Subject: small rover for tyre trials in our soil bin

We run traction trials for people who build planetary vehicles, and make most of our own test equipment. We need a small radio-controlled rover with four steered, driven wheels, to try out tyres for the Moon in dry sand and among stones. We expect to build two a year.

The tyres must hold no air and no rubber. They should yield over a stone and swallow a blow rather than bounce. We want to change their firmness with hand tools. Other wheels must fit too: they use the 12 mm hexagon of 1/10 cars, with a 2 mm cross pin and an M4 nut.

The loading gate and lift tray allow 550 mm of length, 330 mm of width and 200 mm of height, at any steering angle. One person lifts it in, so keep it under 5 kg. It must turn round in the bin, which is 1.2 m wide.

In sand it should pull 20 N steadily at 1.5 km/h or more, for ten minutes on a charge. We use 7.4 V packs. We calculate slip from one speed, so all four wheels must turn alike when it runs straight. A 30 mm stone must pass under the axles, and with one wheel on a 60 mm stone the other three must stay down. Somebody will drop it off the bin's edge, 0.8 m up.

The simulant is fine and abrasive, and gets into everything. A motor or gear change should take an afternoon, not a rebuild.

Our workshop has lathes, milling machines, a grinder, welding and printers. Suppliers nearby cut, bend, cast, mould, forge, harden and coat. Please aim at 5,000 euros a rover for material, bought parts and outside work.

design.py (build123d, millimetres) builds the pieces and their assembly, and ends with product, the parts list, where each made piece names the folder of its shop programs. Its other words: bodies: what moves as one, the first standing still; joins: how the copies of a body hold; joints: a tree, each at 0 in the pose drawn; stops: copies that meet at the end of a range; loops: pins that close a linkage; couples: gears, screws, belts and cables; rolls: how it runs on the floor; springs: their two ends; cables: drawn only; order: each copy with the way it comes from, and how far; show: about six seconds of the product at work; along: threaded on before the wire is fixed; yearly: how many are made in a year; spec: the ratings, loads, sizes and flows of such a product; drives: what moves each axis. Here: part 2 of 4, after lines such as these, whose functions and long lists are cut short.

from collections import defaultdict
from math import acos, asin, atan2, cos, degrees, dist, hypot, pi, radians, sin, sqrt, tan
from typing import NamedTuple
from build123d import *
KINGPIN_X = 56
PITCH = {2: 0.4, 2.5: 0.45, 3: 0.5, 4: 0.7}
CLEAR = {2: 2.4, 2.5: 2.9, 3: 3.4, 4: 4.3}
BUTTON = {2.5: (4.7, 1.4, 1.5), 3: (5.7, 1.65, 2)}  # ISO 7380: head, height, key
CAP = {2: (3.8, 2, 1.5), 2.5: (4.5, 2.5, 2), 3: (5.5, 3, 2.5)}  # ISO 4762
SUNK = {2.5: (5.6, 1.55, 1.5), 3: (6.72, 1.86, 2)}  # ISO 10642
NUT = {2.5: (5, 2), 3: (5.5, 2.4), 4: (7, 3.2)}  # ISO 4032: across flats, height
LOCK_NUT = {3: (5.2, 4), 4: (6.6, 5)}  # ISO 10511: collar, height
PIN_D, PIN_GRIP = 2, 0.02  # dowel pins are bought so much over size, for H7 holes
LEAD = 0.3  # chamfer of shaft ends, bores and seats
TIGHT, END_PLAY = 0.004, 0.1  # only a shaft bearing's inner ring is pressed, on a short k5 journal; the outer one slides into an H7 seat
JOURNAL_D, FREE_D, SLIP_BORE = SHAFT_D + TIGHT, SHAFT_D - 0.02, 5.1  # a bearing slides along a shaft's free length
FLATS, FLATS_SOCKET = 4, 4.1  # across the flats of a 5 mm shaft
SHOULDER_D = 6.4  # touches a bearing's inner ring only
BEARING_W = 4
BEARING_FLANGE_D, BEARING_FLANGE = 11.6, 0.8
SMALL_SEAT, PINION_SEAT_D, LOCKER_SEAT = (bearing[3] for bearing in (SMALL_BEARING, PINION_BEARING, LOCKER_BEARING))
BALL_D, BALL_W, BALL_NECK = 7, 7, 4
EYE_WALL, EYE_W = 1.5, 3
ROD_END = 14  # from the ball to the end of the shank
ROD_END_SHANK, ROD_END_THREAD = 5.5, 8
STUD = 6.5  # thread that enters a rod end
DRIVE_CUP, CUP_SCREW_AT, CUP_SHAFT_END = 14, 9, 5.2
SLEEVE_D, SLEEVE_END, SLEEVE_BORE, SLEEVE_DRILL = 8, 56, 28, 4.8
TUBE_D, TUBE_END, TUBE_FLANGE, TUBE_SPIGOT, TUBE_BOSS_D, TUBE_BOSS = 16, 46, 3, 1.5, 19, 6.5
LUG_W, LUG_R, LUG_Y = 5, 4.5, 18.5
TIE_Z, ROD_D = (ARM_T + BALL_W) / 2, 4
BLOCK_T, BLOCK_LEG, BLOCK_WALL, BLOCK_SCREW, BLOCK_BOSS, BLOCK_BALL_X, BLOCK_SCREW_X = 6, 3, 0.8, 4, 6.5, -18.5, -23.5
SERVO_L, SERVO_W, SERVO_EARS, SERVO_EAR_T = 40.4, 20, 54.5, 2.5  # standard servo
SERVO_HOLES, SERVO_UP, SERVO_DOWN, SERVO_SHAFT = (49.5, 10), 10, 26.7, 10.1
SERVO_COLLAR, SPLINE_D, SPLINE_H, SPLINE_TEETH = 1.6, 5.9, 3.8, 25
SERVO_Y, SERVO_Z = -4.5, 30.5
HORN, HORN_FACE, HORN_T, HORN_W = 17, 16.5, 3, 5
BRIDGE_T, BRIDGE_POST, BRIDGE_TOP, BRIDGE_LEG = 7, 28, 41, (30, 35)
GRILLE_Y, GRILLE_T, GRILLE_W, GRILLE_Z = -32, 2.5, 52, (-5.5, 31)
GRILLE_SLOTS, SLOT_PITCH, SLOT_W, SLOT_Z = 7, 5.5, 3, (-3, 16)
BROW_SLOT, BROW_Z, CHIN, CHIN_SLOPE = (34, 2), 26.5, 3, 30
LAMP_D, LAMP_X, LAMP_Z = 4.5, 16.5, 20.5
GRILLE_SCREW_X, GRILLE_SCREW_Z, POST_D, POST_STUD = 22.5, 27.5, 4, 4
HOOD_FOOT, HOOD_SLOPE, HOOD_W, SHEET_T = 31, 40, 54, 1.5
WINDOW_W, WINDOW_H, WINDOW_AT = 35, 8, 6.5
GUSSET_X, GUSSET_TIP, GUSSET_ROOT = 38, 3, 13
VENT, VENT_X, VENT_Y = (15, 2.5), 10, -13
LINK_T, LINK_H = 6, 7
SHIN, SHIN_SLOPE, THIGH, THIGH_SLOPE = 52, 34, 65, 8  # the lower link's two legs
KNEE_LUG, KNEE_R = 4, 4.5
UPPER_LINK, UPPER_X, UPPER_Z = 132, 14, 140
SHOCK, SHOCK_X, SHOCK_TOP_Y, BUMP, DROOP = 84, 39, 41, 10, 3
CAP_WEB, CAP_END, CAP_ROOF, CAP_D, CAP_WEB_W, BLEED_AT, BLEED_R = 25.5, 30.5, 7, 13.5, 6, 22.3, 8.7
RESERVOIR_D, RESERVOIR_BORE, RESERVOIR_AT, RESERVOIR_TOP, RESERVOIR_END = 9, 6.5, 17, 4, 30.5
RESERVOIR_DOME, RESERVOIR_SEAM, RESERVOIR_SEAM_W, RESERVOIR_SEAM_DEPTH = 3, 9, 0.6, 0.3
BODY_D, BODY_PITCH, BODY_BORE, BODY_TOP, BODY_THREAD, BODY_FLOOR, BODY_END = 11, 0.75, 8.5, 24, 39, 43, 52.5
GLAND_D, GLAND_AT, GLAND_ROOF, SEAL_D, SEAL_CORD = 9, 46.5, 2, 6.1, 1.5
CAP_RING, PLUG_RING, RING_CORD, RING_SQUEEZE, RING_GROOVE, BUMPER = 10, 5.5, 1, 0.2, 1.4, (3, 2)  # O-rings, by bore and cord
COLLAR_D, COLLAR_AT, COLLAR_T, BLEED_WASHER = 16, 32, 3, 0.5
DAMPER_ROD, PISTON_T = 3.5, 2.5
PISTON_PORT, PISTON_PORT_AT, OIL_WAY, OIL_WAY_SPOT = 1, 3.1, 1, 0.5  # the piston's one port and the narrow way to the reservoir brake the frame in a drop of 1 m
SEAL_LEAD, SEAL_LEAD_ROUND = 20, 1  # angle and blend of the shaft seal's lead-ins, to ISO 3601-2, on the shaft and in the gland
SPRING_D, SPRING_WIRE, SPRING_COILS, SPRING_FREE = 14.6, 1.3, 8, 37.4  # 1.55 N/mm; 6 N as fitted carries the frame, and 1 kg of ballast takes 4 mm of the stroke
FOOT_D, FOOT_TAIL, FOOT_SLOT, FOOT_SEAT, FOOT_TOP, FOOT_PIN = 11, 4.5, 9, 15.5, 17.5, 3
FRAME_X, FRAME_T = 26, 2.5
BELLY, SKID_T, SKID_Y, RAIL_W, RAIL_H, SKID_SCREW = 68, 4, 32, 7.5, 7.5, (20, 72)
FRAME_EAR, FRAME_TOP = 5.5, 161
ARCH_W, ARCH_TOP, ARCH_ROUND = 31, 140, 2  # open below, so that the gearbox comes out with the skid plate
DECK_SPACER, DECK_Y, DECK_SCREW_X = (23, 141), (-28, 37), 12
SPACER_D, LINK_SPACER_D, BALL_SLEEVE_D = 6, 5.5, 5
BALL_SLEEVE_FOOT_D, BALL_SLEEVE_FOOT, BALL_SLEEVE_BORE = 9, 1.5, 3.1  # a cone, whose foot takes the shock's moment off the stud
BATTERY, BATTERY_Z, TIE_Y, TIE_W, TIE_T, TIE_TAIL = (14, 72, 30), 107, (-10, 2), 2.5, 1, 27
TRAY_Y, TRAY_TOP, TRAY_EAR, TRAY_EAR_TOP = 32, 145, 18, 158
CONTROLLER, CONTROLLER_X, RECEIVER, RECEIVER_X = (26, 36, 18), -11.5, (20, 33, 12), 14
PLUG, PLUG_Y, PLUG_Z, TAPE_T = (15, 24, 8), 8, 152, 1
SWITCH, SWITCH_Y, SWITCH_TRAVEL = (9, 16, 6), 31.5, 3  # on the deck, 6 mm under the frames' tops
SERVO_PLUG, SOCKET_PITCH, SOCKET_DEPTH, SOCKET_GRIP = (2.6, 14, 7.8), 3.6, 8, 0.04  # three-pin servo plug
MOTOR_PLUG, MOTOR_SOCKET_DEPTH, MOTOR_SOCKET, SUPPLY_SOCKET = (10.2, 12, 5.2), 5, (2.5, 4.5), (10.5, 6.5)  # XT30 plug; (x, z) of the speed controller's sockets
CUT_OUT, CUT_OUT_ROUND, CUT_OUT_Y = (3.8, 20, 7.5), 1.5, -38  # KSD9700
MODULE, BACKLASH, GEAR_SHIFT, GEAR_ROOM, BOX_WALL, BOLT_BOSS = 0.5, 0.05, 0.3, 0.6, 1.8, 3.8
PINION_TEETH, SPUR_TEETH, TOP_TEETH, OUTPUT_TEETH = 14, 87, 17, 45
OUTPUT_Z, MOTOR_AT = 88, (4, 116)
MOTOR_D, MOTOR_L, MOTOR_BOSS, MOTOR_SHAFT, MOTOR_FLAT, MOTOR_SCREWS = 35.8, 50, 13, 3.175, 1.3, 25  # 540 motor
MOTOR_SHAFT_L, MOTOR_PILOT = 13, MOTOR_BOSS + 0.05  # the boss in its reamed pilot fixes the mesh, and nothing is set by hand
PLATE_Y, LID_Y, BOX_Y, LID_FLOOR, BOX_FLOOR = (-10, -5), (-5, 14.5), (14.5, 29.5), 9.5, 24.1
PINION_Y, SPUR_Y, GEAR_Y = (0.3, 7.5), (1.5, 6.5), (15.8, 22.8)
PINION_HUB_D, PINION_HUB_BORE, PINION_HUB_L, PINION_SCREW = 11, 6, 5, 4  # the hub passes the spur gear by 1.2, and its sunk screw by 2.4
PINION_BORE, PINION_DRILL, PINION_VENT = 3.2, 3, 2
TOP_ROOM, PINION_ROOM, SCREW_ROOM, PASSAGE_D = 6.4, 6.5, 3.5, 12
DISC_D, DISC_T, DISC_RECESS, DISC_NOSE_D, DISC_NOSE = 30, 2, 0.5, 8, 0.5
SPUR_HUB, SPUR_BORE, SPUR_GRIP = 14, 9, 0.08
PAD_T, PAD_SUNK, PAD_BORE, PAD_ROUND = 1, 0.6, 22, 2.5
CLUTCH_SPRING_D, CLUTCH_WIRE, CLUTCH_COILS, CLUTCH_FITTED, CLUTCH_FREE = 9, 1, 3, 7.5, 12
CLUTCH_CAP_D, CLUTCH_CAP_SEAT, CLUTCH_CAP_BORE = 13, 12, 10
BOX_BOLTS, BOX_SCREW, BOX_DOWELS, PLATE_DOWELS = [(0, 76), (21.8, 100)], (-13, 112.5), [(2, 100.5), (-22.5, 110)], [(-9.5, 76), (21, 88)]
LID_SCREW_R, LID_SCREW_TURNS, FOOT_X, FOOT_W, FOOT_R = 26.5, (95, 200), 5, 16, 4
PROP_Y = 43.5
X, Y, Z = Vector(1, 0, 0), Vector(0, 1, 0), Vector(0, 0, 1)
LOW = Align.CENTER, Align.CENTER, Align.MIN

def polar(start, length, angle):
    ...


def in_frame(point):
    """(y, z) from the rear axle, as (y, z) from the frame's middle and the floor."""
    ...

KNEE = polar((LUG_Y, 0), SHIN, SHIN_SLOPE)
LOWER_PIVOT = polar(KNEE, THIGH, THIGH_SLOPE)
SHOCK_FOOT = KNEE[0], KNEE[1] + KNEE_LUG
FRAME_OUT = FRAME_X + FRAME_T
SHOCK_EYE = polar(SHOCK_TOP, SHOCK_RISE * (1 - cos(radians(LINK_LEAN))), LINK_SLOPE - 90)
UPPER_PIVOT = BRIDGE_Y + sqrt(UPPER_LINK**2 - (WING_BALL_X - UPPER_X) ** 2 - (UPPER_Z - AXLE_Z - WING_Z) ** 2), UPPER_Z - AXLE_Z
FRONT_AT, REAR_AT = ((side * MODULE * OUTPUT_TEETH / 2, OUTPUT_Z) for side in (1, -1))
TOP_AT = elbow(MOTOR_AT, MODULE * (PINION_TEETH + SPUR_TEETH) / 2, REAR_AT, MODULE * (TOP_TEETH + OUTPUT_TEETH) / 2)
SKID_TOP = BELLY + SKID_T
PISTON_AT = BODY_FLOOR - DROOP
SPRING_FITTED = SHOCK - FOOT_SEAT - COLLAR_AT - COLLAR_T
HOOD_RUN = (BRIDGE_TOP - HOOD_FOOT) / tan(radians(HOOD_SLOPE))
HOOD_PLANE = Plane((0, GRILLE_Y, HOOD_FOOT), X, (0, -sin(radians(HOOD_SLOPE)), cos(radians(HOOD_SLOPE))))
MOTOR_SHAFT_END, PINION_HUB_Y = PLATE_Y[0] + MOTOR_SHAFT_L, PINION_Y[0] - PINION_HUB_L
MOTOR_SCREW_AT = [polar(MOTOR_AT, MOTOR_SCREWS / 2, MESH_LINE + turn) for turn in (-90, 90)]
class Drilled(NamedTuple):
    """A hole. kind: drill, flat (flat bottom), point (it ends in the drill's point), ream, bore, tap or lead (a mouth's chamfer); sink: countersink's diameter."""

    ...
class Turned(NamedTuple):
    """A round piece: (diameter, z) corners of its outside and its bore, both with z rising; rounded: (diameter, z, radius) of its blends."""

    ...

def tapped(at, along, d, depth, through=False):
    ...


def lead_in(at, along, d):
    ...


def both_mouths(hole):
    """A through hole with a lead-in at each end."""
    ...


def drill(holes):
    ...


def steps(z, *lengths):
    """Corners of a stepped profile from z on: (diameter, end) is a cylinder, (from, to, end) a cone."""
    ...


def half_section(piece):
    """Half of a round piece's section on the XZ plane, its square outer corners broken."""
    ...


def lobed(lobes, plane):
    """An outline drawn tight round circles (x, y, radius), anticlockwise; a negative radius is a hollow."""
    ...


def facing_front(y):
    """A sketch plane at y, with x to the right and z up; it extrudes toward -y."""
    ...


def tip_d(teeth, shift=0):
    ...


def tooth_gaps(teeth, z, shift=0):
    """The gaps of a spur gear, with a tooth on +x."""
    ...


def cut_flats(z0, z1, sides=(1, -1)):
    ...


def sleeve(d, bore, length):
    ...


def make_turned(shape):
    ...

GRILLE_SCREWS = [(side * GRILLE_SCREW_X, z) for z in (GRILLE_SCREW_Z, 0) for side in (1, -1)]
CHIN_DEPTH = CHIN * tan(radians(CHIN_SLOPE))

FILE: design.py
def make_grille():
    with BuildPart() as grille:
        with BuildSketch():
            with Locations((0, sum(GRILLE_Z) / 2)):
                RectangleRounded(GRILLE_W, GRILLE_Z[1] - GRILLE_Z[0], 3)
            with Locations((0, sum(SLOT_Z) / 2)), GridLocations(SLOT_PITCH, 0, GRILLE_SLOTS, 1):
                SlotOverall(SLOT_Z[1] - SLOT_Z[0], SLOT_W, rotation=90, mode=Mode.SUBTRACT)
            with Locations((0, BROW_Z)):
                SlotOverall(*BROW_SLOT, mode=Mode.SUBTRACT)
            with Locations((LAMP_X, LAMP_Z), (-LAMP_X, LAMP_Z)):
                Circle(LAMP_D / 2, mode=Mode.SUBTRACT)
            with Locations(*GRILLE_SCREWS):
                Circle(CLEAR[2.5] / 2, mode=Mode.SUBTRACT)
        extrude(amount=GRILLE_T)
        with BuildSketch(Plane.YZ):  # the lower edge falls back
            Polygon((GRILLE_Z[0], GRILLE_T - CHIN_DEPTH), (GRILLE_Z[0] + CHIN, GRILLE_T), (GRILLE_Z[0], GRILLE_T), align=None)
        extrude(amount=GRILLE_W / 2, both=True, mode=Mode.SUBTRACT)
    return grille.part


def bent_strip(corners, plane):
    """The section of a sheet with one bend: its inner face runs through three corners, the metal on its left."""
    ways = [Z.cross(Vector(b) - Vector(a)).normalized() * SHEET_T for a, b in zip(corners, corners[1:])]
    mitre = (ways[0] + ways[1]) * (SHEET_T**2 / (SHEET_T**2 + ways[0].dot(ways[1])))
    outer = [Vector(corner) + way for corner, way in zip(corners, (ways[0], mitre, ways[1]))]
    with BuildSketch(plane) as section:
        Polygon(*corners, *outer[::-1], align=None)
        fillet(section.vertices().sort_by_distance(corners[1])[0], SHEET_T)
        fillet(section.vertices().sort_by_distance(outer[1])[0], 2 * SHEET_T)
    return section.sketch


def hood_openings():
    with BuildSketch() as openings:
        with Locations((0, WINDOW_AT)):
            RectangleRounded(WINDOW_W, WINDOW_H, 1.5)
            with GridLocations(2 * GRILLE_SCREW_X, 0, 2, 1):
                Circle(CLEAR[2.5] / 2)
    return openings.sketch


def hood_gussets():
    with BuildSketch() as gussets:
        Polygon((-GUSSET_X, 0), (GUSSET_X, 0), (GUSSET_X, GUSSET_TIP), (HOOD_W / 2, GUSSET_ROOT), (-HOOD_W / 2, GUSSET_ROOT), (-GUSSET_X, GUSSET_TIP), align=None)
        fillet(gussets.vertices().group_by(Axis.Y)[0] + gussets.vertices().group_by(Axis.Y)[1], 1.5)
    return gussets.sketch


def hood_vents():
    with BuildSketch() as vents:
        with Locations((VENT_X, VENT_Y), (-VENT_X, VENT_Y)):
            SlotOverall(*VENT)
    return vents.sketch


def make_window_plate():
    with BuildPart() as plate:
        extrude(bent_strip([(GRILLE_Y, HOOD_FOOT), (GRILLE_Y + HOOD_RUN, BRIDGE_TOP), (SERVO_Y + BRIDGE_T, BRIDGE_TOP)], Plane.YZ), HOOD_W / 2, both=True)
        extrude(HOOD_PLANE * hood_gussets(), SHEET_T)
        extrude(HOOD_PLANE * hood_openings(), 2 * SHEET_T, both=True, mode=Mode.SUBTRACT)
        extrude(Plane.XY.offset(BRIDGE_TOP) * hood_vents(), SHEET_T, mode=Mode.SUBTRACT)
    return plate.part


POST_L = -GRILLE_Y - TUBE_D / 2
POST_RELIEF = POST_L + 0.9, POST_L
GRILLE_POST = Turned(steps(0, (POST_D, POST_L), (1.9, POST_RELIEF[0]), (2.5, POST_L + POST_STUD)))
POST_HOLES = [tapped((0, 0, 0), Z, 2.5, 5)]


def make_grille_post():
    return make_spacer(GRILLE_POST, POST_HOLES)


def link_rod(span):
    """A rod with a thread at each end, for two rod ends whose balls are span apart."""
    length = span - 2 * ROD_END
    return Turned(steps(-STUD, (3, -1), (2.3, 0), (ROD_D, length), (2.3, length + 1), (3, length + STUD)))


TIE_ROD, UPPER_ROD = link_rod(2 * KINGPIN_X), link_rod(UPPER_LINK)


def make_tie_rod():
    return make_turned(TIE_ROD)


def make_upper_link():
    return make_turned(UPPER_ROD)


BLOCK_END = BLOCK_SCREW_X - BLOCK_LEG
BLOCK_TOP, BLOCK_FOOT, BLOCK_PAD = (TIE_Z + ROD_D / 2 + over for over in (BLOCK_WALL, BLOCK_SCREW, BLOCK_BOSS))
BLOCK_HOLES = [Drilled((BLOCK_LEG, 0, z), -X, ROD_D + 0.05, BLOCK_LEG - end, sink=ROD_D + 2 * LEAD) for z, end in ((TIE_Z, BLOCK_END), (-TIE_Z, -BLOCK_LEG))]
BLOCK_HOLES += [tapped((x, 0, BLOCK_PAD), -Z, 3, BLOCK_PAD - TIE_Z, True) for x in (BLOCK_BALL_X, BLOCK_SCREW_X)] + [tapped((0, 0, -BLOCK_FOOT), Z, 3, BLOCK_FOOT - TIE_Z, True)]


def make_tie_block():
    under, pad = 2 * TIE_Z - BLOCK_TOP, BLOCK_BALL_X + BLOCK_LEG  # its arm passes 1 mm over the grille's post
    with BuildPart() as block:
        with BuildSketch(Plane.XZ) as outline:
            Polygon((-BLOCK_LEG, -BLOCK_FOOT), (BLOCK_LEG, -BLOCK_FOOT), (BLOCK_LEG, BLOCK_TOP), (pad + 5, BLOCK_TOP), (pad, BLOCK_PAD), (BLOCK_END, BLOCK_PAD), (BLOCK_END, under), (-BLOCK_LEG, under), align=None)
            fillet([outline.vertices().sort_by_distance(corner)[0] for corner in ((-BLOCK_LEG, under, 0), (pad + 5, BLOCK_TOP, 0))], 2.2)
        extrude(amount=BLOCK_T / 2, both=True)
        drill(BLOCK_HOLES)
    return block.part


# ================================================================ suspension
LINK_ENDS = [(polar((LUG_Y, 0), ROD_END, SHIN_SLOPE), SHIN_SLOPE), (polar(LOWER_PIVOT, -ROD_END, THIGH_SLOPE), THIGH_SLOPE + 180)]
LINK_END_HOLES = [tapped((0, *at), Vector(0, *polar((0, 0), 1, angle)), 3, 7) for at, angle in LINK_ENDS]
LINK_HOLES = both_mouths(Drilled((LINK_T / 2, *SHOCK_FOOT), -X, FOOT_PIN + 0.05, LINK_T, "ream"))


def make_lower_link():
    bend = (SHIN_SLOPE - THIGH_SLOPE) / 2
    mitre = LINK_H / 2 / cos(radians(bend))
    (shin, _), (thigh, _) = LINK_ENDS
    edges = [[polar(shin, side * LINK_H / 2, SHIN_SLOPE + 90), polar(KNEE, side * mitre, THIGH_SLOPE + bend + 90), polar(thigh, side * LINK_H / 2, THIGH_SLOPE + 90)] for side in (-1, 1)]
    with BuildPart() as link:
        with BuildSketch(Plane.YZ) as outline:
            Polygon(*edges[0], *edges[1][::-1], align=None)
            fillet(outline.vertices().sort_by_distance(edges[0][1])[0], 20)
            with Locations(SHOCK_FOOT):
                Circle(KNEE_R)
            fillet([v for v in outline.vertices() if abs(dist((v.X, v.Y), SHOCK_FOOT) - KNEE_R) < 0.01 and abs(v.Y - SHOCK_FOOT[1]) > 0.01], 3.2)
        extrude(amount=LINK_T / 2, both=True)
        drill(LINK_HOLES + LINK_END_HOLES)
    return link.part


CAP_CORE = BODY_D - BODY_PITCH
CAP_CEILING = ROD_END + CAP_ROOF
PLUG_D, PLUG_PITCH, PLUG_L, CAP_STUD = 7, 0.5, 4.5, 3.5
OIL_WAY_X = BODY_BORE / 2 + OIL_WAY_SPOT  # the bleed screw's tap drill spots the far wall for the oil way
BLEED_HOLES = [Drilled((-BLEED_R, 0, BLEED_AT), X, 2.5 - PITCH[2.5], BLEED_R + OIL_WAY_X, "point", False), Drilled((OIL_WAY_X, 0, BLEED_AT), X, OIL_WAY, RESERVOIR_AT - RESERVOIR_BORE / 2 - OIL_WAY_X + OIL_WAY_SPOT)]
BLEED_HOLES += [tapped((-BLEED_R, 0, BLEED_AT), X, 2.5, BLEED_R - BODY_BORE / 2 + 2 * PITCH[2.5], True)]
BODY_NOSE = BODY_TOP + 1.5  # the body's plain end seats on a shoulder in the cap
BODY_GROOVE = CAP_END - 2, CAP_END - 2 + RING_GROOVE
CAP_MOUTH, RESERVOIR_MOUTH = (ring + 2 * (RING_CORD - RING_SQUEEZE) for ring in (CAP_RING, PLUG_RING))
CAP_HOLES = [Drilled((0, 0, CAP_END), -Z, d, CAP_END - floor, "flat", False) for d, floor in ((BODY_BORE, CAP_CEILING), (CAP_CORE, BODY_TOP), (CAP_MOUTH, BODY_GROOVE[0] - 0.1))]
CAP_HOLES += [Drilled((RESERVOIR_AT, 0, RESERVOIR_END), -Z, d, depth, "flat", False) for d, depth in ((RESERVOIR_BORE, RESERVOIR_END - RESERVOIR_TOP - 2), (RESERVOIR_MOUTH, RING_GROOVE + 0.1))]
CAP_HOLES += [lead_in((0, 0, CAP_END), -Z, CAP_MOUTH), lead_in((RESERVOIR_AT, 0, RESERVOIR_END), -Z, RESERVOIR_MOUTH)]
CAP_HOLES += [tapped((0, 0, ROD_END), Z, 3, CAP_STUD + 0.8)]  # blind, so that the roof is closed
CAP_THREADS = [Drilled((0, 0, CAP_END), -Z, BODY_D, CAP_END - BODY_NOSE + 0.3), Drilled((RESERVOIR_AT, 0, RESERVOIR_END), -Z, PLUG_D, PLUG_L + 1)]


def make_shock_cap():
    with BuildPart() as cap:
        with BuildSketch(Plane.XY.offset(ROD_END)) as outline:
            Circle(CAP_D / 2)
            with Locations((RESERVOIR_AT, 0)):
                Circle(RESERVOIR_D / 2)
            with Locations((-BLEED_R, 0)):
                Rectangle(BLEED_R + RESERVOIR_AT, CAP_WEB_W, align=(Align.MIN, Align.CENTER))
            fillet([v for v in outline.vertices() if -CAP_D / 2 < v.X < RESERVOIR_AT and abs(v.Y) > 1], 2.2)
        extrude(amount=CAP_WEB - ROD_END)
        with Locations((0, 0, CAP_WEB)):
            Cylinder(CAP_D / 2, CAP_END - CAP_WEB, align=LOW)
        with Locations((RESERVOIR_AT, 0, RESERVOIR_TOP)):
            Cylinder(RESERVOIR_D / 2, RESERVOIR_END - RESERVOIR_TOP, align=LOW)
        fillet(cap.edges().group_by(Axis.Z)[0], RESERVOIR_DOME)
        with BuildSketch(Plane.XY.offset(RESERVOIR_SEAM)):  # sets off the reservoir's domed head
            with Locations((RESERVOIR_AT, 0)):
                Circle(RESERVOIR_D)
                Circle(RESERVOIR_D / 2 - RESERVOIR_SEAM_DEPTH, mode=Mode.SUBTRACT)
        extrude(amount=RESERVOIR_SEAM_W, mode=Mode.SUBTRACT)
        drill(CAP_HOLES + CAP_THREADS + BLEED_HOLES)
    return cap.part


RESERVOIR_PLUG = Turned(steps(RESERVOIR_END - PLUG_L, (PLUG_D, RESERVOIR_END - RING_GROOVE), (PLUG_RING, RESERVOIR_END), (RESERVOIR_D, RESERVOIR_END + 1.8)), edge=0.2)
PLUG_SLOT = 1


def make_reservoir_plug():
    with BuildPart() as plug:
        revolve(half_section(RESERVOIR_PLUG), Axis.Z)
        with Locations((0, 0, RESERVOIR_END + 1.8 - PLUG_SLOT)):
            Box(PLUG_SLOT, RESERVOIR_D, PLUG_SLOT, align=LOW, mode=Mode.SUBTRACT)
    return plug.part


def lead_length(small, large):
    return (large - small) / 2 / tan(radians(SEAL_LEAD))


SEAL_AT, SEAL_MOUTH = BODY_END - 1.2 * SEAL_CORD, DAMPER_ROD + 2 * SEAL_CORD
SEAL_CONE = BODY_END - lead_length(SEAL_D, SEAL_MOUTH)
ROD_GUIDE, ROD_EXIT = DAMPER_ROD + 0.05, DAMPER_ROD + 0.2
GLAND_RELIEF, GLAND_THREAD, GLAND_TAPPED = (GLAND_AT + 0.8, GLAND_AT - 0.5), BODY_END - 2, BODY_END - 1.4
SHOCK_BODY = Turned(
    steps(BODY_TOP, (BODY_D - 1, BODY_NOSE), (BODY_D, BODY_GROOVE[0]), (CAP_RING, BODY_GROOVE[1]), (BODY_D, BODY_THREAD), (BODY_D - 1, GLAND_RELIEF[1]), (GLAND_D - 1.1, GLAND_RELIEF[0]), (GLAND_D, GLAND_THREAD), (GLAND_D - 1, BODY_END)),
    steps(BODY_TOP, (BODY_BORE, BODY_FLOOR), (ROD_GUIDE, SEAL_AT), (SEAL_D, SEAL_CONE), (SEAL_D, SEAL_MOUTH, BODY_END)),
    edge=0.2,
    rounded=[(SEAL_D, SEAL_CONE, SEAL_LEAD_ROUND)],
)
GLAND = Turned(
    steps(GLAND_AT, (BODY_D + 0.5, BODY_END + GLAND_ROOF)),
    steps(GLAND_AT, (GLAND_D, GLAND_TAPPED), (GLAND_D - BODY_PITCH, BODY_END), (ROD_EXIT, BODY_END + GLAND_ROOF)),
)
SPRING_GUIDE = SPRING_D - 2 * SPRING_WIRE - 0.2
COLLAR = Turned(steps(COLLAR_AT, (COLLAR_D, COLLAR_AT + COLLAR_T), (SPRING_GUIDE, COLLAR_AT + COLLAR_T + 1)), steps(COLLAR_AT, (BODY_D, COLLAR_AT + COLLAR_T + 1)))
ROD_SHOULDER = SHOCK - FOOT_TOP
ROD_CONE = ROD_SHOULDER + lead_length(3, DAMPER_ROD)  # the cone leads the seal on, and then tightens in a seat in the foot
PISTON_RELIEF, FOOT_RELIEF = (PISTON_AT - 1.9, PISTON_AT - 1), (ROD_CONE + 1, ROD_CONE)
SHOCK_SHAFT = Turned(
    steps(PISTON_AT - PISTON_T - 3, (2.5, PISTON_RELIEF[0]), (1.9, PISTON_RELIEF[1]), (2.5, PISTON_AT), (DAMPER_ROD, ROD_SHOULDER), (DAMPER_ROD, 3, ROD_CONE), (2.3, FOOT_RELIEF[0]), (3, ROD_SHOULDER + STUD)),
    edge=0.1,
    rounded=[(DAMPER_ROD, ROD_SHOULDER, SEAL_LEAD_ROUND), (3, ROD_CONE, 0.1)],
)
PISTON = Turned(steps(PISTON_AT - PISTON_T, (BODY_BORE - 0.08, PISTON_AT)), steps(PISTON_AT - PISTON_T, (2.55, PISTON_AT)), edge=0.1)
PISTON_HOLES = [Drilled((0, PISTON_PORT_AT, PISTON_AT), -Z, PISTON_PORT, PISTON_T)]
FORK_W = LINK_T + 0.2
FOOT = Turned(
    steps(-FOOT_TAIL, (FOOT_D - 3, FOOT_D, 1.5 - FOOT_TAIL), (FOOT_D, FOOT_SEAT - 1.5), (SPRING_D + 0.4, FOOT_SEAT), (SPRING_GUIDE, FOOT_TOP)),
    steps(FOOT_TOP - lead_length(0, DAMPER_ROD), (0, DAMPER_ROD, FOOT_TOP)),
)
FOOT_HOLES = [Drilled((-FOOT_D / 2, 0, 0), X, FOOT_PIN, FOOT_D, "ream"), tapped((0, 0, FOOT_TOP), -Z, 3, FOOT_TOP - FOOT_SLOT, True)]


def make_shock_body():
    return make_turned(SHOCK_BODY)


def make_seal_cap():
    return make_turned(GLAND)


def make_preload_collar():
    return make_turned(COLLAR)


def make_shock_shaft():
    return make_turned(SHOCK_SHAFT)


def make_piston():
    with BuildPart() as piston:
        revolve(half_section(PISTON), Axis.Z)
        drill(PISTON_HOLES)
    return piston.part


def make_shock_foot():
    with BuildPart() as foot:
        revolve(half_section(FOOT), Axis.Z)
        with Locations((0, 0, -FOOT_TAIL)):
            Box(FORK_W, FOOT_D, FOOT_TAIL + FOOT_SLOT, align=LOW, mode=Mode.SUBTRACT)
        drill(FOOT_HOLES)
    return foot.part


def make_tube(d, bore, length):
    with BuildPart() as tube:
        with BuildSketch():
            Circle(d / 2)
            Circle(bore / 2, mode=Mode.SUBTRACT)
        extrude(amount=length)
    return tube.part


def make_shock_spring():
    return make_tube(SPRING_D, SPRING_D - 2 * SPRING_WIRE, SPRING_FITTED)


# ================================================================ frame
FRAME_PIVOTS = [in_frame(point) for point in (LOWER_PIVOT, UPPER_PIVOT, SHOCK_EYE)]
FRAME_HOLES = [(side * y, z) for side in (1, -1) for y, z in (*FRAME_PIVOTS, DECK_SPACER, SKID_SCREW)]


def make_side_frame():
    lower, upper, shock = FRAME_PIVOTS
    half = [(SKID_Y - 6, SKID_TOP, SKID_T), (*lower, FRAME_EAR), (lower[0] + 22, (lower[1] + upper[1]) / 2, -18), (*upper, FRAME_EAR), (*shock, FRAME_EAR)]
    side_window = [(22.5, 85, 2.5), (23.5, 85, 2.5), (30, 102, 2.5), (34, 130, 3), (22.5, 130.5, 2.5)]
    top_window = [(26, 150, 2), (0, 151, 4), (-26, 150, 2)]
    with BuildPart() as frame:
        extrude(lobed([*half, (0, FRAME_TOP - 20, 20), *[(-y, z, r) for y, z, r in half[::-1]]], Plane.XY), FRAME_T)
        for window in (side_window, [(-y, z, r) for y, z, r in side_window[::-1]], top_window):
            extrude(lobed(window, Plane.XY), FRAME_T, mode=Mode.SUBTRACT)
        with BuildSketch():
            RectangleRounded(ARCH_W, ARCH_TOP, ARCH_ROUND, align=(Align.CENTER, Align.MIN))
            with Locations(*FRAME_HOLES):
                Circle(CLEAR[3] / 2)
        extrude(amount=FRAME_T, mode=Mode.SUBTRACT)
        fillet(frame.edges().filter_by(Axis.Z).sort_by_distance((0, BELLY, 0))[:2], ARCH_ROUND)
    return frame.part


BOX_FOOT_Y = (BOX_FLOOR + BOX_Y[1]) / 2
SKID_FEET = [(side * FOOT_X, y) for y in (sum(PLATE_Y) / 2, BOX_FOOT_Y) for side in (1, -1)]
SKID_HOLES = [Drilled((*at, BELLY), Z, CLEAR[2.5], SKID_T, sink=SUNK[2.5][0]) for at in SKID_FEET]
SKID_SIDE_HOLES = [tapped((x * FRAME_X, y * SKID_SCREW[0], SKID_SCREW[1]), -x * X, 3, 6.3) for x in (1, -1) for y in (1, -1)]


def make_skid_plate():
    with BuildPart() as skid:
        with BuildSketch(Plane.XY.offset(BELLY)):
            RectangleRounded(2 * FRAME_X, 2 * SKID_Y, 2)
        extrude(amount=RAIL_H)
        with Locations((0, 0, SKID_TOP)):
            Box(2 * (FRAME_X - RAIL_W), 2 * SKID_Y, RAIL_H, align=LOW, mode=Mode.SUBTRACT)
        drill(SKID_HOLES + SKID_SIDE_HOLES)
    return skid.part


SPACER = Turned(steps(-FRAME_X, (SPACER_D, FRAME_X)))
SPACER_HOLES = [tapped((0, 0, side * FRAME_X), -side * Z, 3, 9) for side in (1, -1)]
DECK_SPACER_HOLES = [tapped((0, SPACER_D / 2, side * DECK_SCREW_X), -Y, 2.5, SPACER_D + 2 * PITCH[2.5], True) for side in (1, -1)]
LINK_SPACER_X = UPPER_X - BALL_W / 2
LINK_SPACER = Turned(steps(-LINK_SPACER_X, (LINK_SPACER_D, LINK_SPACER_X)))
LINK_SPACER_HOLES = [tapped((0, 0, side * LINK_SPACER_X), -side * Z, 3, 8) for side in (1, -1)]
BALL_SLEEVE_L = SHOCK_X - BALL_W / 2 - FRAME_OUT
BALL_SLEEVE = Turned(
    steps(0, (BALL_SLEEVE_FOOT_D, BALL_SLEEVE_FOOT), (BALL_SLEEVE_FOOT_D, BALL_SLEEVE_D, BALL_SLEEVE_L)),
    steps(0, (BALL_SLEEVE_BORE + 2 * LEAD, BALL_SLEEVE_BORE, LEAD), (BALL_SLEEVE_BORE, BALL_SLEEVE_L)),
    edge=0.1,
)
LINK_SLEEVE_L = FRAME_X - UPPER_X - BALL_W / 2
LINK_SLEEVE = Turned(steps(0, (LINK_SPACER_D, LINK_SLEEVE_L)))
LINK_SLEEVE_HOLES = [tapped((0, 0, 0), Z, 3, LINK_SLEEVE_L, True)]


def make_spacer(shape, holes):
    with BuildPart() as spacer:
        revolve(half_section(shape), Axis.Z)
        drill(holes)
    return spacer.part


def make_cross_spacer():
    return make_spacer(SPACER, SPACER_HOLES)


def make_deck_spacer():
    return make_spacer(SPACER, SPACER_HOLES + DECK_SPACER_HOLES)


def make_link_spacer():
    return make_spacer(LINK_SPACER, LINK_SPACER_HOLES)


def make_ball_sleeve():
    return make_turned(BALL_SLEEVE)


def make_link_sleeve():
    return make_spacer(LINK_SLEEVE, LINK_SLEEVE_HOLES)


DECK_SCREWS = [(x * DECK_SCREW_X, y * DECK_SPACER[0]) for x in (1, -1) for y in (1, -1)]


def make_deck():
    with BuildPart() as deck:
        with BuildSketch():
            with Locations((0, sum(DECK_Y) / 2)):
                RectangleRounded(2 * FRAME_X - 1, DECK_Y[1] - DECK_Y[0], 3)
            with Locations(*DECK_SCREWS):
                Circle(CLEAR[2.5] / 2, mode=Mode.SUBTRACT)
        extrude(amount=SHEET_T)
    return deck.part


TRAY_X = FRAME_OUT + SHEET_T
TRAY_LIP = TRAY_X + BATTERY[0]
TIE_TOP = BATTERY_Z + BATTERY[2]


def tray_openings():
    """On the tray's back, as (y, z): screw holes, slots for the ties and a window."""
    with BuildSketch() as openings:
        with Locations(*[(side * DECK_SPACER[0], DECK_SPACER[1]) for side in (1, -1)]):
            Circle(CLEAR[3] / 2)
        with Locations(*[(y, TIE_TOP + TIE_T / 2) for y in TIE_Y]):
            RectangleRounded(TIE_W + 1.5, 2, 0.5)
        with Locations((TRAY_Y / 3, BATTERY_Z + BATTERY[2] / 2)):
            RectangleRounded(TRAY_Y - 4, BATTERY[2] - 12, 3)
    return openings.sketch


def tray_ear():
    """It carries the speed controller's half of the battery plug."""
    with BuildSketch() as ear:
        with Locations((PLUG_Y - PLUG[1] / 4, TRAY_TOP)):
            Rectangle(TRAY_EAR, TRAY_EAR_TOP - TRAY_TOP, align=(Align.CENTER, Align.MIN))
        fillet(ear.vertices().group_by(Axis.Y)[-1], 3)
    return ear.sketch


def make_battery_tray():
    with BuildPart() as tray:
        extrude(bent_strip([(TRAY_LIP, BATTERY_Z), (TRAY_X, BATTERY_Z), (TRAY_X, TRAY_TOP)], Plane.XZ), TRAY_Y, both=True)
        extrude(Plane.YZ.offset(FRAME_OUT) * tray_ear(), SHEET_T)
        extrude(Plane.YZ.offset(FRAME_OUT) * tray_openings(), SHEET_T, mode=Mode.SUBTRACT)
    return tray.part


# ================================================================ gearbox
OUTPUT_ROOM, SPUR_ROOM = tip_d(OUTPUT_TEETH) / 2 + GEAR_ROOM, tip_d(SPUR_TEETH) / 2 + GEAR_ROOM
LID_SCREWS = [polar(TOP_AT, LID_SCREW_R, turn) for turn in LID_SCREW_TURNS]

LOW_LOBES = [(*REAR_AT, OUTPUT_ROOM + BOX_WALL), *[(side * FOOT_W / 2, SKID_TOP + FOOT_R, FOOT_R) for side in (-1, 1)], (*FRONT_AT, OUTPUT_ROOM + BOX_WALL), (*BOX_BOLTS[1], BOLT_BOSS)]
SCREW_NOTCHES = [(*at, -SCREW_ROOM) for at in MOTOR_SCREW_AT]  # a driver reaches both motor screws from behind, with the gearbox shut
SPUR_WALL = *TOP_AT, SPUR_ROOM + BOX_WALL
SPUR_LOBES = [(*LID_SCREWS[0], BOLT_BOSS), SPUR_WALL, (*LID_SCREWS[1], BOLT_BOSS), SPUR_WALL]
BOX_LOBES = [*LOW_LOBES, SCREW_NOTCHES[0], (*BOX_SCREW, BOLT_BOSS), (*BOX_DOWELS[1], 3)]
LID_LOBES = [*LOW_LOBES, SCREW_NOTCHES[0], (*MOTOR_AT, PINION_ROOM + 2), SCREW_NOTCHES[1], *SPUR_LOBES]
PLATE_LOBES = [*LOW_LOBES, (*MOTOR_AT, MOTOR_D / 2), *SPUR_LOBES]
REAR_BEARING_Y = BOX_FLOOR - BEARING_FLANGE - END_PLAY
LID_BEARING_Y, PLATE_BEARING_Y = LID_Y[1] + BEARING_FLANGE, PLATE_Y[1] + BEARING_FLANGE


def shaft_holes(spots, d, kind, start, end, led=None, through=True):
    """Holes along y at (x, z) spots; led: the face at which they have a lead-in."""
    along = Y if end > start else -Y
    holes = [Drilled((x, start, z), along, d, abs(end - start), kind, through) for x, z in spots]
    return holes + [lead_in((x, led, z), along if led == start else -along, d) for x, z in spots if led is not None]


BOX_HOLES = shaft_holes([TOP_AT, FRONT_AT], SMALL_SEAT, "bore", BOX_FLOOR, BOX_FLOOR + BEARING_W - 0.3, BOX_FLOOR, False) + shaft_holes([REAR_AT], SMALL_SEAT, "bore", BOX_FLOOR, BOX_Y[1], BOX_FLOOR)
BOX_HOLES += shaft_holes([*BOX_BOLTS, BOX_SCREW], CLEAR[3], "drill", *BOX_Y) + shaft_holes(BOX_DOWELS, PIN_D, "ream", *BOX_Y, BOX_Y[0])
BOX_FOOT_HOLES, PLATE_FOOT_HOLES = ([tapped((*at, SKID_TOP), Z, 2.5, 7) for at in feet] for feet in (SKID_FEET[2:], SKID_FEET[:2]))


def gear_room(y, rooms, blunt=0):
    """Circles (x, z, radius) that run into each other."""
    with BuildSketch(facing_front(y)) as room:
        for *at, radius in rooms:
            with Locations(tuple(at)):
                Circle(radius)
        if blunt:
            fillet([v for v in room.vertices() if sum(abs(dist((v.X, v.Y), at) - radius) < 0.01 for *at, radius in rooms) == 2], blunt)
    return room.sketch


def box_room():
    return gear_room(BOX_FLOOR, [(*TOP_AT, TOP_ROOM), (*REAR_AT, OUTPUT_ROOM), (*FRONT_AT, OUTPUT_ROOM)], blunt=1)


def make_gearbox_case():
    with BuildPart() as case:
        extrude(lobed(BOX_LOBES, facing_front(BOX_Y[1])), BOX_Y[1] - BOX_Y[0])
        extrude(box_room(), BOX_FLOOR - BOX_Y[0], mode=Mode.SUBTRACT)
        drill(BOX_HOLES + BOX_FOOT_HOLES)
    return case.part


LID_HOLES = shaft_holes([TOP_AT, REAR_AT], SMALL_SEAT, "ream", LID_FLOOR, LID_Y[1], LID_Y[1]) + shaft_holes([BOX_SCREW], 3, "tap", LID_FLOOR, LID_Y[1])
LID_HOLES += shaft_holes(BOX_DOWELS, PIN_D + 0.05, "ream", LID_FLOOR, LID_Y[1], LID_Y[1]) + shaft_holes(PLATE_DOWELS, PIN_D + 0.05, "ream", *LID_Y, LID_Y[0])
LID_HOLES += shaft_holes([FRONT_AT], PASSAGE_D, "drill", *LID_Y, LID_Y[1]) + shaft_holes(BOX_BOLTS, CLEAR[3], "drill", *LID_Y)
LID_HOLES += shaft_holes(LID_SCREWS, 3, "tap", LID_Y[0], LID_Y[0] + 10, through=False)


def spur_room():
    return gear_room(LID_FLOOR, [(*TOP_AT, SPUR_ROOM), (*MOTOR_AT, PINION_ROOM)])


def make_gearbox_lid():
    """Its front is hollowed for spur gear, clutch and pinion, and the motor plate shuts that room against sand."""
    with BuildPart() as lid:
        extrude(lobed(LID_LOBES, facing_front(LID_Y[1])), LID_Y[1] - LID_Y[0])
        extrude(spur_room(), LID_FLOOR - LID_Y[0], mode=Mode.SUBTRACT)
        drill(LID_HOLES)
    return lid.part


PLATE_T = PLATE_Y[1] - PLATE_Y[0]
PLATE_HOLES = shaft_holes([FRONT_AT], SMALL_SEAT, "ream", *PLATE_Y[::-1], PLATE_Y[1]) + shaft_holes([TOP_AT], CLUTCH_CAP_SEAT, "ream", *PLATE_Y[::-1], PLATE_Y[0])
PLATE_HOLES += shaft_holes(PLATE_DOWELS, PIN_D, "ream", *PLATE_Y[::-1], PLATE_Y[1]) + shaft_holes([MOTOR_AT], MOTOR_PILOT, "ream", *PLATE_Y[::-1], PLATE_Y[0])
PLATE_HOLES += shaft_holes(BOX_BOLTS, 3, "tap", *PLATE_Y[::-1]) + shaft_holes(LID_SCREWS + MOTOR_SCREW_AT, CLEAR[3], "drill", *PLATE_Y[::-1])


def make_motor_plate():
    with BuildPart() as plate:
        extrude(lobed(PLATE_LOBES, facing_front(PLATE_Y[1])), PLATE_T)
        drill(PLATE_HOLES + PLATE_FOOT_HOLES)
    return plate.part


def geared_shaft(teeth, front):
    """Journal, shoulder, gear, shoulder and journal, as lengths for steps(); front: where the first bearing stops."""
    return (JOURNAL_D, front), (SHOULDER_D, GEAR_Y[0]), (tip_d(teeth), GEAR_Y[1]), (SHOULDER_D, REAR_BEARING_Y), (JOURNAL_D, SHAFTS_END)


SHAFTS_END, LID_JOURNAL, PLATE_JOURNAL = REAR_BEARING_Y + BEARING_W, LID_BEARING_Y - BEARING_W, PLATE_BEARING_Y - BEARING_W
PAD_FACES = SPUR_Y[0] + PAD_SUNK - PAD_T, SPUR_Y[1] - PAD_SUNK + PAD_T
CLUTCH_FRONT, CLUTCH_BACK = PAD_FACES[0] - DISC_T + DISC_RECESS, PAD_FACES[1] + DISC_T - DISC_RECESS
CLUTCH_NUT = CLUTCH_FRONT - CLUTCH_FITTED - 0.8
CLUTCH_FLATS = CLUTCH_FRONT - 2.5, CLUTCH_BACK  # the inner disc seats on their ends
CLUTCH_RELIEF, CLUTCH_END = (CLUTCH_FLATS[0] - 1.5, CLUTCH_FLATS[0]), CLUTCH_NUT - 6.5
OUTPUT_END, CUP_FLAT = PROP_Y - CUP_SHAFT_END, 7
TOP_SHAFT = Turned(steps(CLUTCH_END, (4, CLUTCH_RELIEF[0]), (3, CLUTCH_RELIEF[1]), (FREE_D, LID_JOURNAL), *geared_shaft(TOP_TEETH, LID_BEARING_Y)))
FRONT_OUTPUT = Turned(steps(-OUTPUT_END, (FREE_D, PLATE_JOURNAL), *geared_shaft(OUTPUT_TEETH, PLATE_BEARING_Y)), rounded=[(SHOULDER_D, GEAR_Y[0], 0.6)])
REAR_OUTPUT = Turned(steps(LID_JOURNAL, *geared_shaft(OUTPUT_TEETH, LID_BEARING_Y), (FREE_D, OUTPUT_END)))
PINION = Turned(
    steps(PINION_HUB_Y, (PINION_HUB_BORE - 0.03, PINION_Y[0]), (tip_d(PINION_TEETH, GEAR_SHIFT), PINION_Y[1])),
    steps(PINION_HUB_Y, (PINION_BORE, MOTOR_SHAFT_END - 0.2), (PINION_DRILL, MOTOR_SHAFT_END), (PINION_VENT, PINION_Y[1])),
)
PINION_HOLES = [Drilled((0, PINION_HUB_BORE / 2, PINION_HUB_Y + PINION_HUB_L / 2), -Y, 2.6, PINION_HUB_BORE / 2)]
PINION_HUB = Turned(steps(0, (PINION_HUB_D, PINION_HUB_L)), steps(0, (PINION_HUB_BORE, PINION_HUB_L)))
PINION_HUB_HOLES = [tapped((0, PINION_HUB_D / 2, PINION_HUB_L / 2), -Y, 2.5, PINION_SCREW, True)]
SPUR_BEARING_Y = (sum(SPUR_Y) - BEARING_W) / 2
SPUR = Turned(steps(SPUR_Y[0], (tip_d(SPUR_TEETH, -GEAR_SHIFT), SPUR_Y[1])), steps(SPUR_Y[0], (SPUR_BORE, SPUR_BEARING_Y), (SMALL_SEAT - SPUR_GRIP, SPUR_Y[1])))
CLUTCH_CAP = Turned(
    steps(CLUTCH_END - 2.5, (CLUTCH_CAP_D, PLATE_Y[0]), (CLUTCH_CAP_SEAT + 0.08, PLATE_Y[1] - 1)),
    [(0, CLUTCH_END - 1)] + steps(CLUTCH_END - 1, (CLUTCH_CAP_BORE, PLATE_Y[1] - 1)),
)


def make_gear(blank, teeth, span, shift=0):
    with BuildPart() as gear:
        revolve(half_section(blank), Axis.Z)
        extrude(tooth_gaps(teeth, span[0], shift), span[1] - span[0], mode=Mode.SUBTRACT)
    return gear.part


def make_top_shaft():
    with BuildPart() as shaft:
        add(make_gear(TOP_SHAFT, TOP_TEETH, GEAR_Y))
        cut_flats(*CLUTCH_FLATS)
    return shaft.part


def make_front_output_gear():
    with BuildPart() as gear:
        add(make_gear(FRONT_OUTPUT, OUTPUT_TEETH, GEAR_Y))
        cut_flats(-OUTPUT_END, CUP_FLAT - OUTPUT_END, [1])
    return gear.part


def make_rear_output_gear():
    with BuildPart() as gear:
        add(make_gear(REAR_OUTPUT, OUTPUT_TEETH, GEAR_Y))
        cut_flats(OUTPUT_END - CUP_FLAT, OUTPUT_END, [1])
    return gear.part


def make_motor_pinion():
    """It is pushed on until the step in its bore meets the end of the motor's shaft."""
    with BuildPart() as pinion:
        add(make_gear(PINION, PINION_TEETH, PINION_Y, GEAR_SHIFT))
        drill(PINION_HOLES)
    return pinion.part


def make_pinion_hub():
    """Its screw passes through the pinion's sleeve onto the shaft's flat. It is a piece of its own, so that the hob runs out."""
    return make_spacer(PINION_HUB, PINION_HUB_HOLES)


def pad_outline(across, bore):
    """An octagon, which keys a pad to the spur gear."""
    with BuildSketch() as outline:
        RegularPolygon(across / 2, 8, major_radius=False)
        fillet(outline.vertices(), PAD_ROUND)
        Circle(bore / 2, mode=Mode.SUBTRACT)
    return outline.sketch


def make_spur_gear():
    with BuildPart() as gear:
        add(make_gear(SPUR, SPUR_TEETH, SPUR_Y, -GEAR_SHIFT))
        for z in (SPUR_Y[0], SPUR_Y[1] - PAD_SUNK):
            extrude(Plane.XY.offset(z) * pad_outline(DISC_D, SPUR_HUB), PAD_SUNK, mode=Mode.SUBTRACT)
    return gear.part


def make_clutch_pad():
    with BuildPart() as pad:
        extrude(pad_outline(DISC_D + 0.1, PAD_BORE), PAD_T)
    return pad.part


CLUTCH_DISC = Turned(
    steps(-DISC_T, (DISC_D, 0), (DISC_NOSE_D, DISC_NOSE)),
    steps(-DISC_T, (CLUTCH_SPRING_D + 0.2, DISC_RECESS - DISC_T), (FLATS_SOCKET, DISC_NOSE)),
)


def make_clutch_disc():
    """The cork rubs on its face and heats the metal, which nowhere touches the spur gear: that runs on a ball bearing between the discs' noses."""
    with BuildPart() as disc:
        revolve(half_section(CLUTCH_DISC), Axis.Z)
        Box(SLIP_BORE, FLATS_SOCKET, 2 * DISC_T, mode=Mode.SUBTRACT)
    return disc.part


def make_clutch_spring():
    return make_tube(CLUTCH_SPRING_D, CLUTCH_SPRING_D - 2 * CLUTCH_WIRE, CLUTCH_FITTED)


def make_clutch_cap():
    return make_turned(CLUTCH_CAP)


# ================================================================ bought pieces
def make_screw(standard, d, length):
    with BuildPart() as screw:
        if standard == "ISO7380":
            head, top, key = BUTTON[d]
            with BuildSketch(Plane.XZ):
                with BuildLine():
                    rim = Polyline((0.6 * key, top), (0, top), (0, -length), (d / 2, -length), (d / 2, 0), (head / 2, 0), (head / 2, 0.25))
                    RadiusArc(rim @ 1, rim @ 0, -0.55 * head)
                make_face()
            revolve(axis=Axis.Z)
        elif standard == "ISO4762":
            head, top, key = CAP[d]
            revolve(half_section(Turned(steps(-length, (d, 0), (head, top)), edge=0)), Axis.Z)
        elif standard == "ISO10642":
            (head, high, key), top = SUNK[d], 0
            revolve(half_section(Turned(steps(-length, (d, -high), (d, head, 0)), edge=0)), Axis.Z)
        else:
            key, top = d / 2 * (standard == "ISO4026"), 0
            revolve(half_section(Turned(steps(-length, (d, 0)), edge=0.1 * d)), Axis.Z)
        if key:
            with BuildSketch(Plane.XY.offset(top)):
                RegularPolygon(key / 2, 6, major_radius=False)
            extrude(amount=-0.36 * d, mode=Mode.SUBTRACT)
    return screw.part


def make_nut(d, locking=False):
    with BuildPart() as nut:
        with BuildSketch():
            RegularPolygon(NUT[d][0] / 2, 6, major_radius=False)
        extrude(amount=NUT[d][1])
        if locking:
            Cylinder(LOCK_NUT[d][0] / 2, LOCK_NUT[d][1], align=LOW)
        Hole(d / 2)
    return nut.part


def make_pin(d, length):
    return make_turned(Turned(steps(0, (d + PIN_GRIP, length))))


def make_spring_pin():
    """ISO 8752, as it sits in its hole."""
    with BuildPart() as pin:
        revolve(half_section(sleeve(PIN_D, 0.6 * PIN_D, SLEEVE_D)), Axis.Z)
        Box(0.24, PIN_D, SLEEVE_D, align=(Align.CENTER, Align.MIN, Align.MIN), mode=Mode.SUBTRACT)
    return pin.part


def make_inner_ring(bearing):
    return make_turned(Turned(steps(0, (bearing[1], BEARING_W)), steps(0, (bearing[0], BEARING_W)), edge=0.15))


def make_outer_ring(bearing, flanged=False):
    """With its seals, which stand back from the faces."""
    outside = steps(0, *[(BEARING_FLANGE_D, BEARING_FLANGE)] * flanged, (bearing[3], BEARING_W))
    return make_turned(Turned(outside, steps(0, (bearing[2], 0.3), (bearing[1] + 0.06, BEARING_W - 0.3), (bearing[2], BEARING_W)), edge=0.15))


def make_rod_end(ball_d):
    with BuildPart() as end:
        with Locations(Rot(90, 0, 0)):
            Cylinder(ball_d / 2 + EYE_WALL, EYE_W)
        chamfer(end.edges().filter_by(GeomType.CIRCLE), 0.5)
        revolve(half_section(Turned(steps(-ROD_END, (ROD_END_SHANK, -7.5), (ROD_END_SHANK, EYE_W - 0.2, -ball_d / 2 - 0.7)))), Axis.Z)
        with Locations(Rot(90, 0, 0)):
            Sphere(ball_d / 2 + 0.03, mode=Mode.SUBTRACT)
        drill([Drilled((0, 0, -ROD_END), Z, 3, ROD_END_THREAD)])
    return end.part


def make_rod_end_ball(d, width):
    with BuildPart() as ball:
        Sphere(d / 2)
        Cylinder(BALL_NECK / 2, width)
        Hole(1.51)
    return ball.part


def make_o_ring(bore, cord):
    with BuildPart() as ring:
        Torus((bore + cord) / 2, cord / 2)
    return ring.part


def make_volume_foam():
    """Closed cells that give way to the oil which the shaft displaces."""
    return make_turned(Turned(steps(RESERVOIR_TOP + 2, (RESERVOIR_BORE - 0.5, RESERVOIR_END - PLUG_L)), edge=0))


def make_servo_case():
    middle = SERVO_SHAFT - SERVO_L / 2
    with BuildPart() as case:
        with BuildSketch(Plane.XY.offset(-SERVO_DOWN)):
            with Locations((middle, 0)):
                RectangleRounded(SERVO_L, SERVO_W, 1)
        extrude(amount=SERVO_UP + SERVO_DOWN)
        with BuildSketch(Plane.XY.offset(SERVO_UP / 2), Plane.XY.offset(-0.7 * SERVO_DOWN)):  # seams
            with Locations((middle, 0)):
                Rectangle(SERVO_L + 1, SERVO_W + 1)
                RectangleRounded(SERVO_L - 0.5, SERVO_W - 0.5, 0.8, mode=Mode.SUBTRACT)
        extrude(amount=0.3, mode=Mode.SUBTRACT)
        with BuildSketch():
            with Locations((middle, 0)):
                RectangleRounded(SERVO_EARS, SERVO_W, 1.6)
                with GridLocations(*SERVO_HOLES, 2, 2):
                    Circle(2.2, mode=Mode.SUBTRACT)
        extrude(amount=SERVO_EAR_T)
        with BuildSketch(Plane.XY.offset(SERVO_UP)):
            Circle(6.5)
            with Locations((-8, 0)):
                Circle(5)
        extrude(amount=SERVO_COLLAR)
        drill([Drilled((0, 0, SERVO_UP + SERVO_COLLAR), -Z, SPLINE_D + 0.1, 4)])
    return case.part


SPLINE_TOP = SERVO_UP + SERVO_COLLAR + SPLINE_H


def spline(grown=0):
    corners = [polar((0, 0), SPLINE_D / 2 + grown - 0.3 * (k % 2), 180 * k / SPLINE_TEETH) for k in range(2 * SPLINE_TEETH)]
    with BuildSketch(Plane.XY.offset(SPLINE_TOP)) as teeth:
        Polygon(*corners, align=None)
    return teeth.sketch


def make_servo_output():
    with BuildPart() as output:
        extrude(spline(), -SPLINE_H)
        with Locations((0, 0, SPLINE_TOP - SPLINE_H - 4)):
            Cylinder(SPLINE_D / 2, 4, align=LOW)
        drill([Drilled((0, 0, SPLINE_TOP), -Z, 3, 5)])
    return output.part


def make_servo_horn():
    with BuildPart() as horn:
        with BuildSketch(Plane.XY.offset(HORN_FACE)):
            SlotCenterPoint((HORN / 2, 0), (HORN, 0), HORN_W)
            with Locations((HORN, 0)):
                Circle(3)
        extrude(amount=-HORN_T)
        with Locations((0, 0, SERVO_UP + SERVO_COLLAR + 0.5)):
            Cylinder(4.3, HORN_FACE - SERVO_UP - SERVO_COLLAR - 0.5, align=LOW)
        extrude(spline(0.02), -SPLINE_H, mode=Mode.SUBTRACT)
        drill([Drilled((0, 0, HORN_FACE), -Z, 3.2, HORN_T), Drilled((HORN, 0, HORN_FACE), -Z, 3, HORN_T)])
    return horn.part


MOTOR_TAB = 0.33 * MOTOR_D


def make_motor_can():
    with BuildPart() as can:
        revolve(half_section(Turned(steps(-MOTOR_L - 3, (MOTOR_BOSS, -MOTOR_L), (MOTOR_D - 1, 7 - MOTOR_L), (MOTOR_D, 0), (MOTOR_BOSS, 4.5)), edge=0.5)), Axis.Z)
        with Locations(*[(0, side * MOTOR_TAB, -MOTOR_L - 6) for side in (1, -1)]):  # terminals
            Box(3.6, 0.5, 6, align=LOW)
        drill([Drilled((0, 0, 4.5), -Z, MOTOR_SHAFT + 0.04, 10), *[Drilled((side * MOTOR_SCREWS / 2, 0, 0), -Z, 3, 4) for side in (1, -1)]])
    return can.part


def make_motor_shaft():
    with BuildPart() as shaft:
        revolve(half_section(Turned(steps(-5.4, (MOTOR_SHAFT, MOTOR_SHAFT_L)))), Axis.Z)
        with Locations((0, MOTOR_FLAT, 5)):
            Box(MOTOR_SHAFT, 1, 8, align=(Align.CENTER, Align.MIN, Align.MIN), mode=Mode.SUBTRACT)
    return shaft.part


def make_motor_tie():
    """Round the can and the cut-out that lies on it."""
    side, corner = CUT_OUT_ROUND - MOTOR_D / 2 - CUT_OUT[0], CUT_OUT[2] / 2 - CUT_OUT_ROUND
    lobes = [(0, 0, MOTOR_D / 2), (side, corner, CUT_OUT_ROUND), (side, -corner, CUT_OUT_ROUND)]
    with BuildPart() as tie:
        extrude(lobed([(x, z, r + TIE_T) for x, z, r in lobes], Plane.XZ), TIE_W / 2, both=True)
        extrude(lobed(lobes, Plane.XZ), TIE_W / 2, both=True, mode=Mode.SUBTRACT)
        with Locations((0, 0, MOTOR_D / 2)):
            Box(5, 4.7, 3.6, align=LOW)
    return tie.part


def make_block(size, radius):
    with BuildPart() as block:
        Box(*size, align=LOW)
        fillet(block.edges().filter_by(Axis.Y), radius)
    return block.part


def make_plug(size, less=0):
    """Keyed by its two bevelled edges; the origin is its tip."""
    with BuildPart() as plug:
        Box(size[0], size[1], size[2] - less, align=(Align.CENTER, Align.MAX, Align.CENTER))
        chamfer(plug.edges().filter_by(Axis.Y).group_by(Axis.X)[-1], min(size) / 4)
    return plug.part


SOCKETS = [Pos(SOCKET_PITCH * (k - 1.5), SOCKET_DEPTH - RECEIVER[1] / 2, RECEIVER[2] / 2) for k in range(4)]
SUPPLY_SOCKETS = [Pos(SUPPLY_SOCKET[0], 0, SUPPLY_SOCKET[1]) * Rot(0, 0, turn) * Pos(0, SOCKET_DEPTH - CONTROLLER[1] / 2, 0) for turn in (0, 180)]
MOTOR_SOCKET_AT = Pos(MOTOR_SOCKET[0], MOTOR_SOCKET_DEPTH - CONTROLLER[1] / 2, MOTOR_SOCKET[1])


def make_controller():
    sockets = [at * make_plug(SERVO_PLUG, SOCKET_GRIP) for at in SUPPLY_SOCKETS] + [MOTOR_SOCKET_AT * make_plug(MOTOR_PLUG, SOCKET_GRIP)]
    with BuildPart() as controller:
        with BuildSketch():
            RectangleRounded(*CONTROLLER[:2], 1)
        extrude(amount=CONTROLLER[2])
        with Locations((0, 0, CONTROLLER[2] - 5)), GridLocations(3.2, 0, 7, 1):  # heat sink
            Box(1.8, CONTROLLER[1], 5, align=LOW, mode=Mode.SUBTRACT)
        add(sockets, mode=Mode.SUBTRACT)
    return controller.part


def make_receiver():
    sockets = [at * make_plug(SERVO_PLUG, SOCKET_GRIP) for at in SOCKETS]
    with BuildPart() as receiver:
        with BuildSketch():
            RectangleRounded(*RECEIVER[:2], 2)
        extrude(amount=RECEIVER[2])
        add(sockets, mode=Mode.SUBTRACT)
    return receiver.part


def make_switch_case():
    with BuildPart() as case:
        Box(*SWITCH, align=LOW)
        with Locations((0, 0, SWITCH[2] - 2)):
            Box(3.1, 3 + SWITCH_TRAVEL, 2, align=LOW, mode=Mode.SUBTRACT)
    return case.part


def make_switch_slider():
    with BuildPart() as slider:
        with Locations((0, -SWITCH_TRAVEL / 2, SWITCH[2] - 2)):
            Box(3, 3, 4.5, align=LOW)
    return slider.part


def make_tape(size):
    with BuildPart() as tape:
        Box(size[0] - 4, size[1] - 4, TAPE_T, align=LOW)
    return tape.part


def make_cable_tie():
    low, right = BATTERY_Z - SHEET_T, TRAY_LIP
    with BuildPart() as tie:
        with BuildSketch(Plane.XZ):
            with Locations(((FRAME_OUT + right) / 2, (low + TIE_TOP) / 2)):
                RectangleRounded(right - FRAME_OUT + 2 * TIE_T, TIE_TOP - low + 2 * TIE_T, TIE_T + 0.01)
                Rectangle(right - FRAME_OUT, TIE_TOP - low, mode=Mode.SUBTRACT)
        extrude(amount=TIE_W / 2, both=True)
        with Locations((right - 5, 0, TIE_TOP)):
            Box(5, 4.7, 3.6, align=LOW)
        with BuildSketch(Plane.XZ):
            with BuildLine():
                faces = [SagittaArc((x, TIE_TOP + TIE_T), (x - 1, TIE_TOP + TIE_TAIL), -2.5) for x in (right - 5, right - 5 + TIE_T)]
                for end in (0, 1):
                    Line(faces[0] @ end, faces[1] @ end)
            make_face()
        extrude(amount=TIE_W / 2, both=True)
    return tie.part


# ================================================================ placing, in the order of assembly
places, bodies, joins, joints, loops, couples, stops, springs = defaultdict(list), defaultdict(list, frame=[]), [], [], [], [], [], []
ALONG_X, ALONG_Y, FLIP = Rot(0, 90, 0), Rot(-90, 0, 0), Rot(0, 180, 0)
SCREW_NAMES = {"ISO7380": "Button screw", "ISO4762": "Cap screw", "ISO10642": "Countersunk screw", "ISO4026": "Set screw", "ROD": "Stud"}
screw_sizes = {}


def along(at, z_dir, x_dir=None):
    return Location(Plane(at, x_dir=x_dir, z_dir=z_dir))


def point(place, at=(0, 0, 0)):
    return [round(v, 6) for v in (place * Pos(at)).position]


def way(place, direction=Z):
    return [round(v, 8) for v in (place * Pos(direction)).position - place.position]


def copy(piece, body, place):
    places[piece].append(place)
    name = f"{piece}-{len(places[piece])}"
    bodies[body].append(name)
    return name


def put(order, piece, body, place, comes=None, travel=20):
    """Places one copy; it comes from that direction in its own coordinates."""
    name = copy(piece, body, place)
    order.append({"put": [name], **({"from": way(place, comes), "travel": travel} if comes else {})})
    return name


def put_group(order, name, group, comes, travel):
    order += [{"group": name, "steps": group}, {"put": [f"@{name}"], "from": comes, "travel": travel}]


def screws(order, size, body, spots, standard="ISO7380"):
    """Parallel screws of one size (d, length), in one step."""
    piece = f"{SCREW_NAMES[standard]} M{size[0]}x{size[1]}"
    screw_sizes[piece] = standard, *size
    names = [copy(piece, body, spot) for spot in spots]
    order.append({"put": names, "from": way(spots[0]), "travel": size[1] + 3})
    return names


def bearing(order, piece, outer_body, inner_body, place, shaft, comes, travel=30):
    """Presses a ball bearing onto its shaft by the inner ring, before the outer ring goes into its seat."""
    rings = [copy(f"{piece} outer ring", outer_body, place), copy(f"{piece} inner ring", inner_body, place)]
    order.append({"put": rings, "from": way(place, comes), "travel": travel})
    joins.append([rings[1], shaft, "press"])
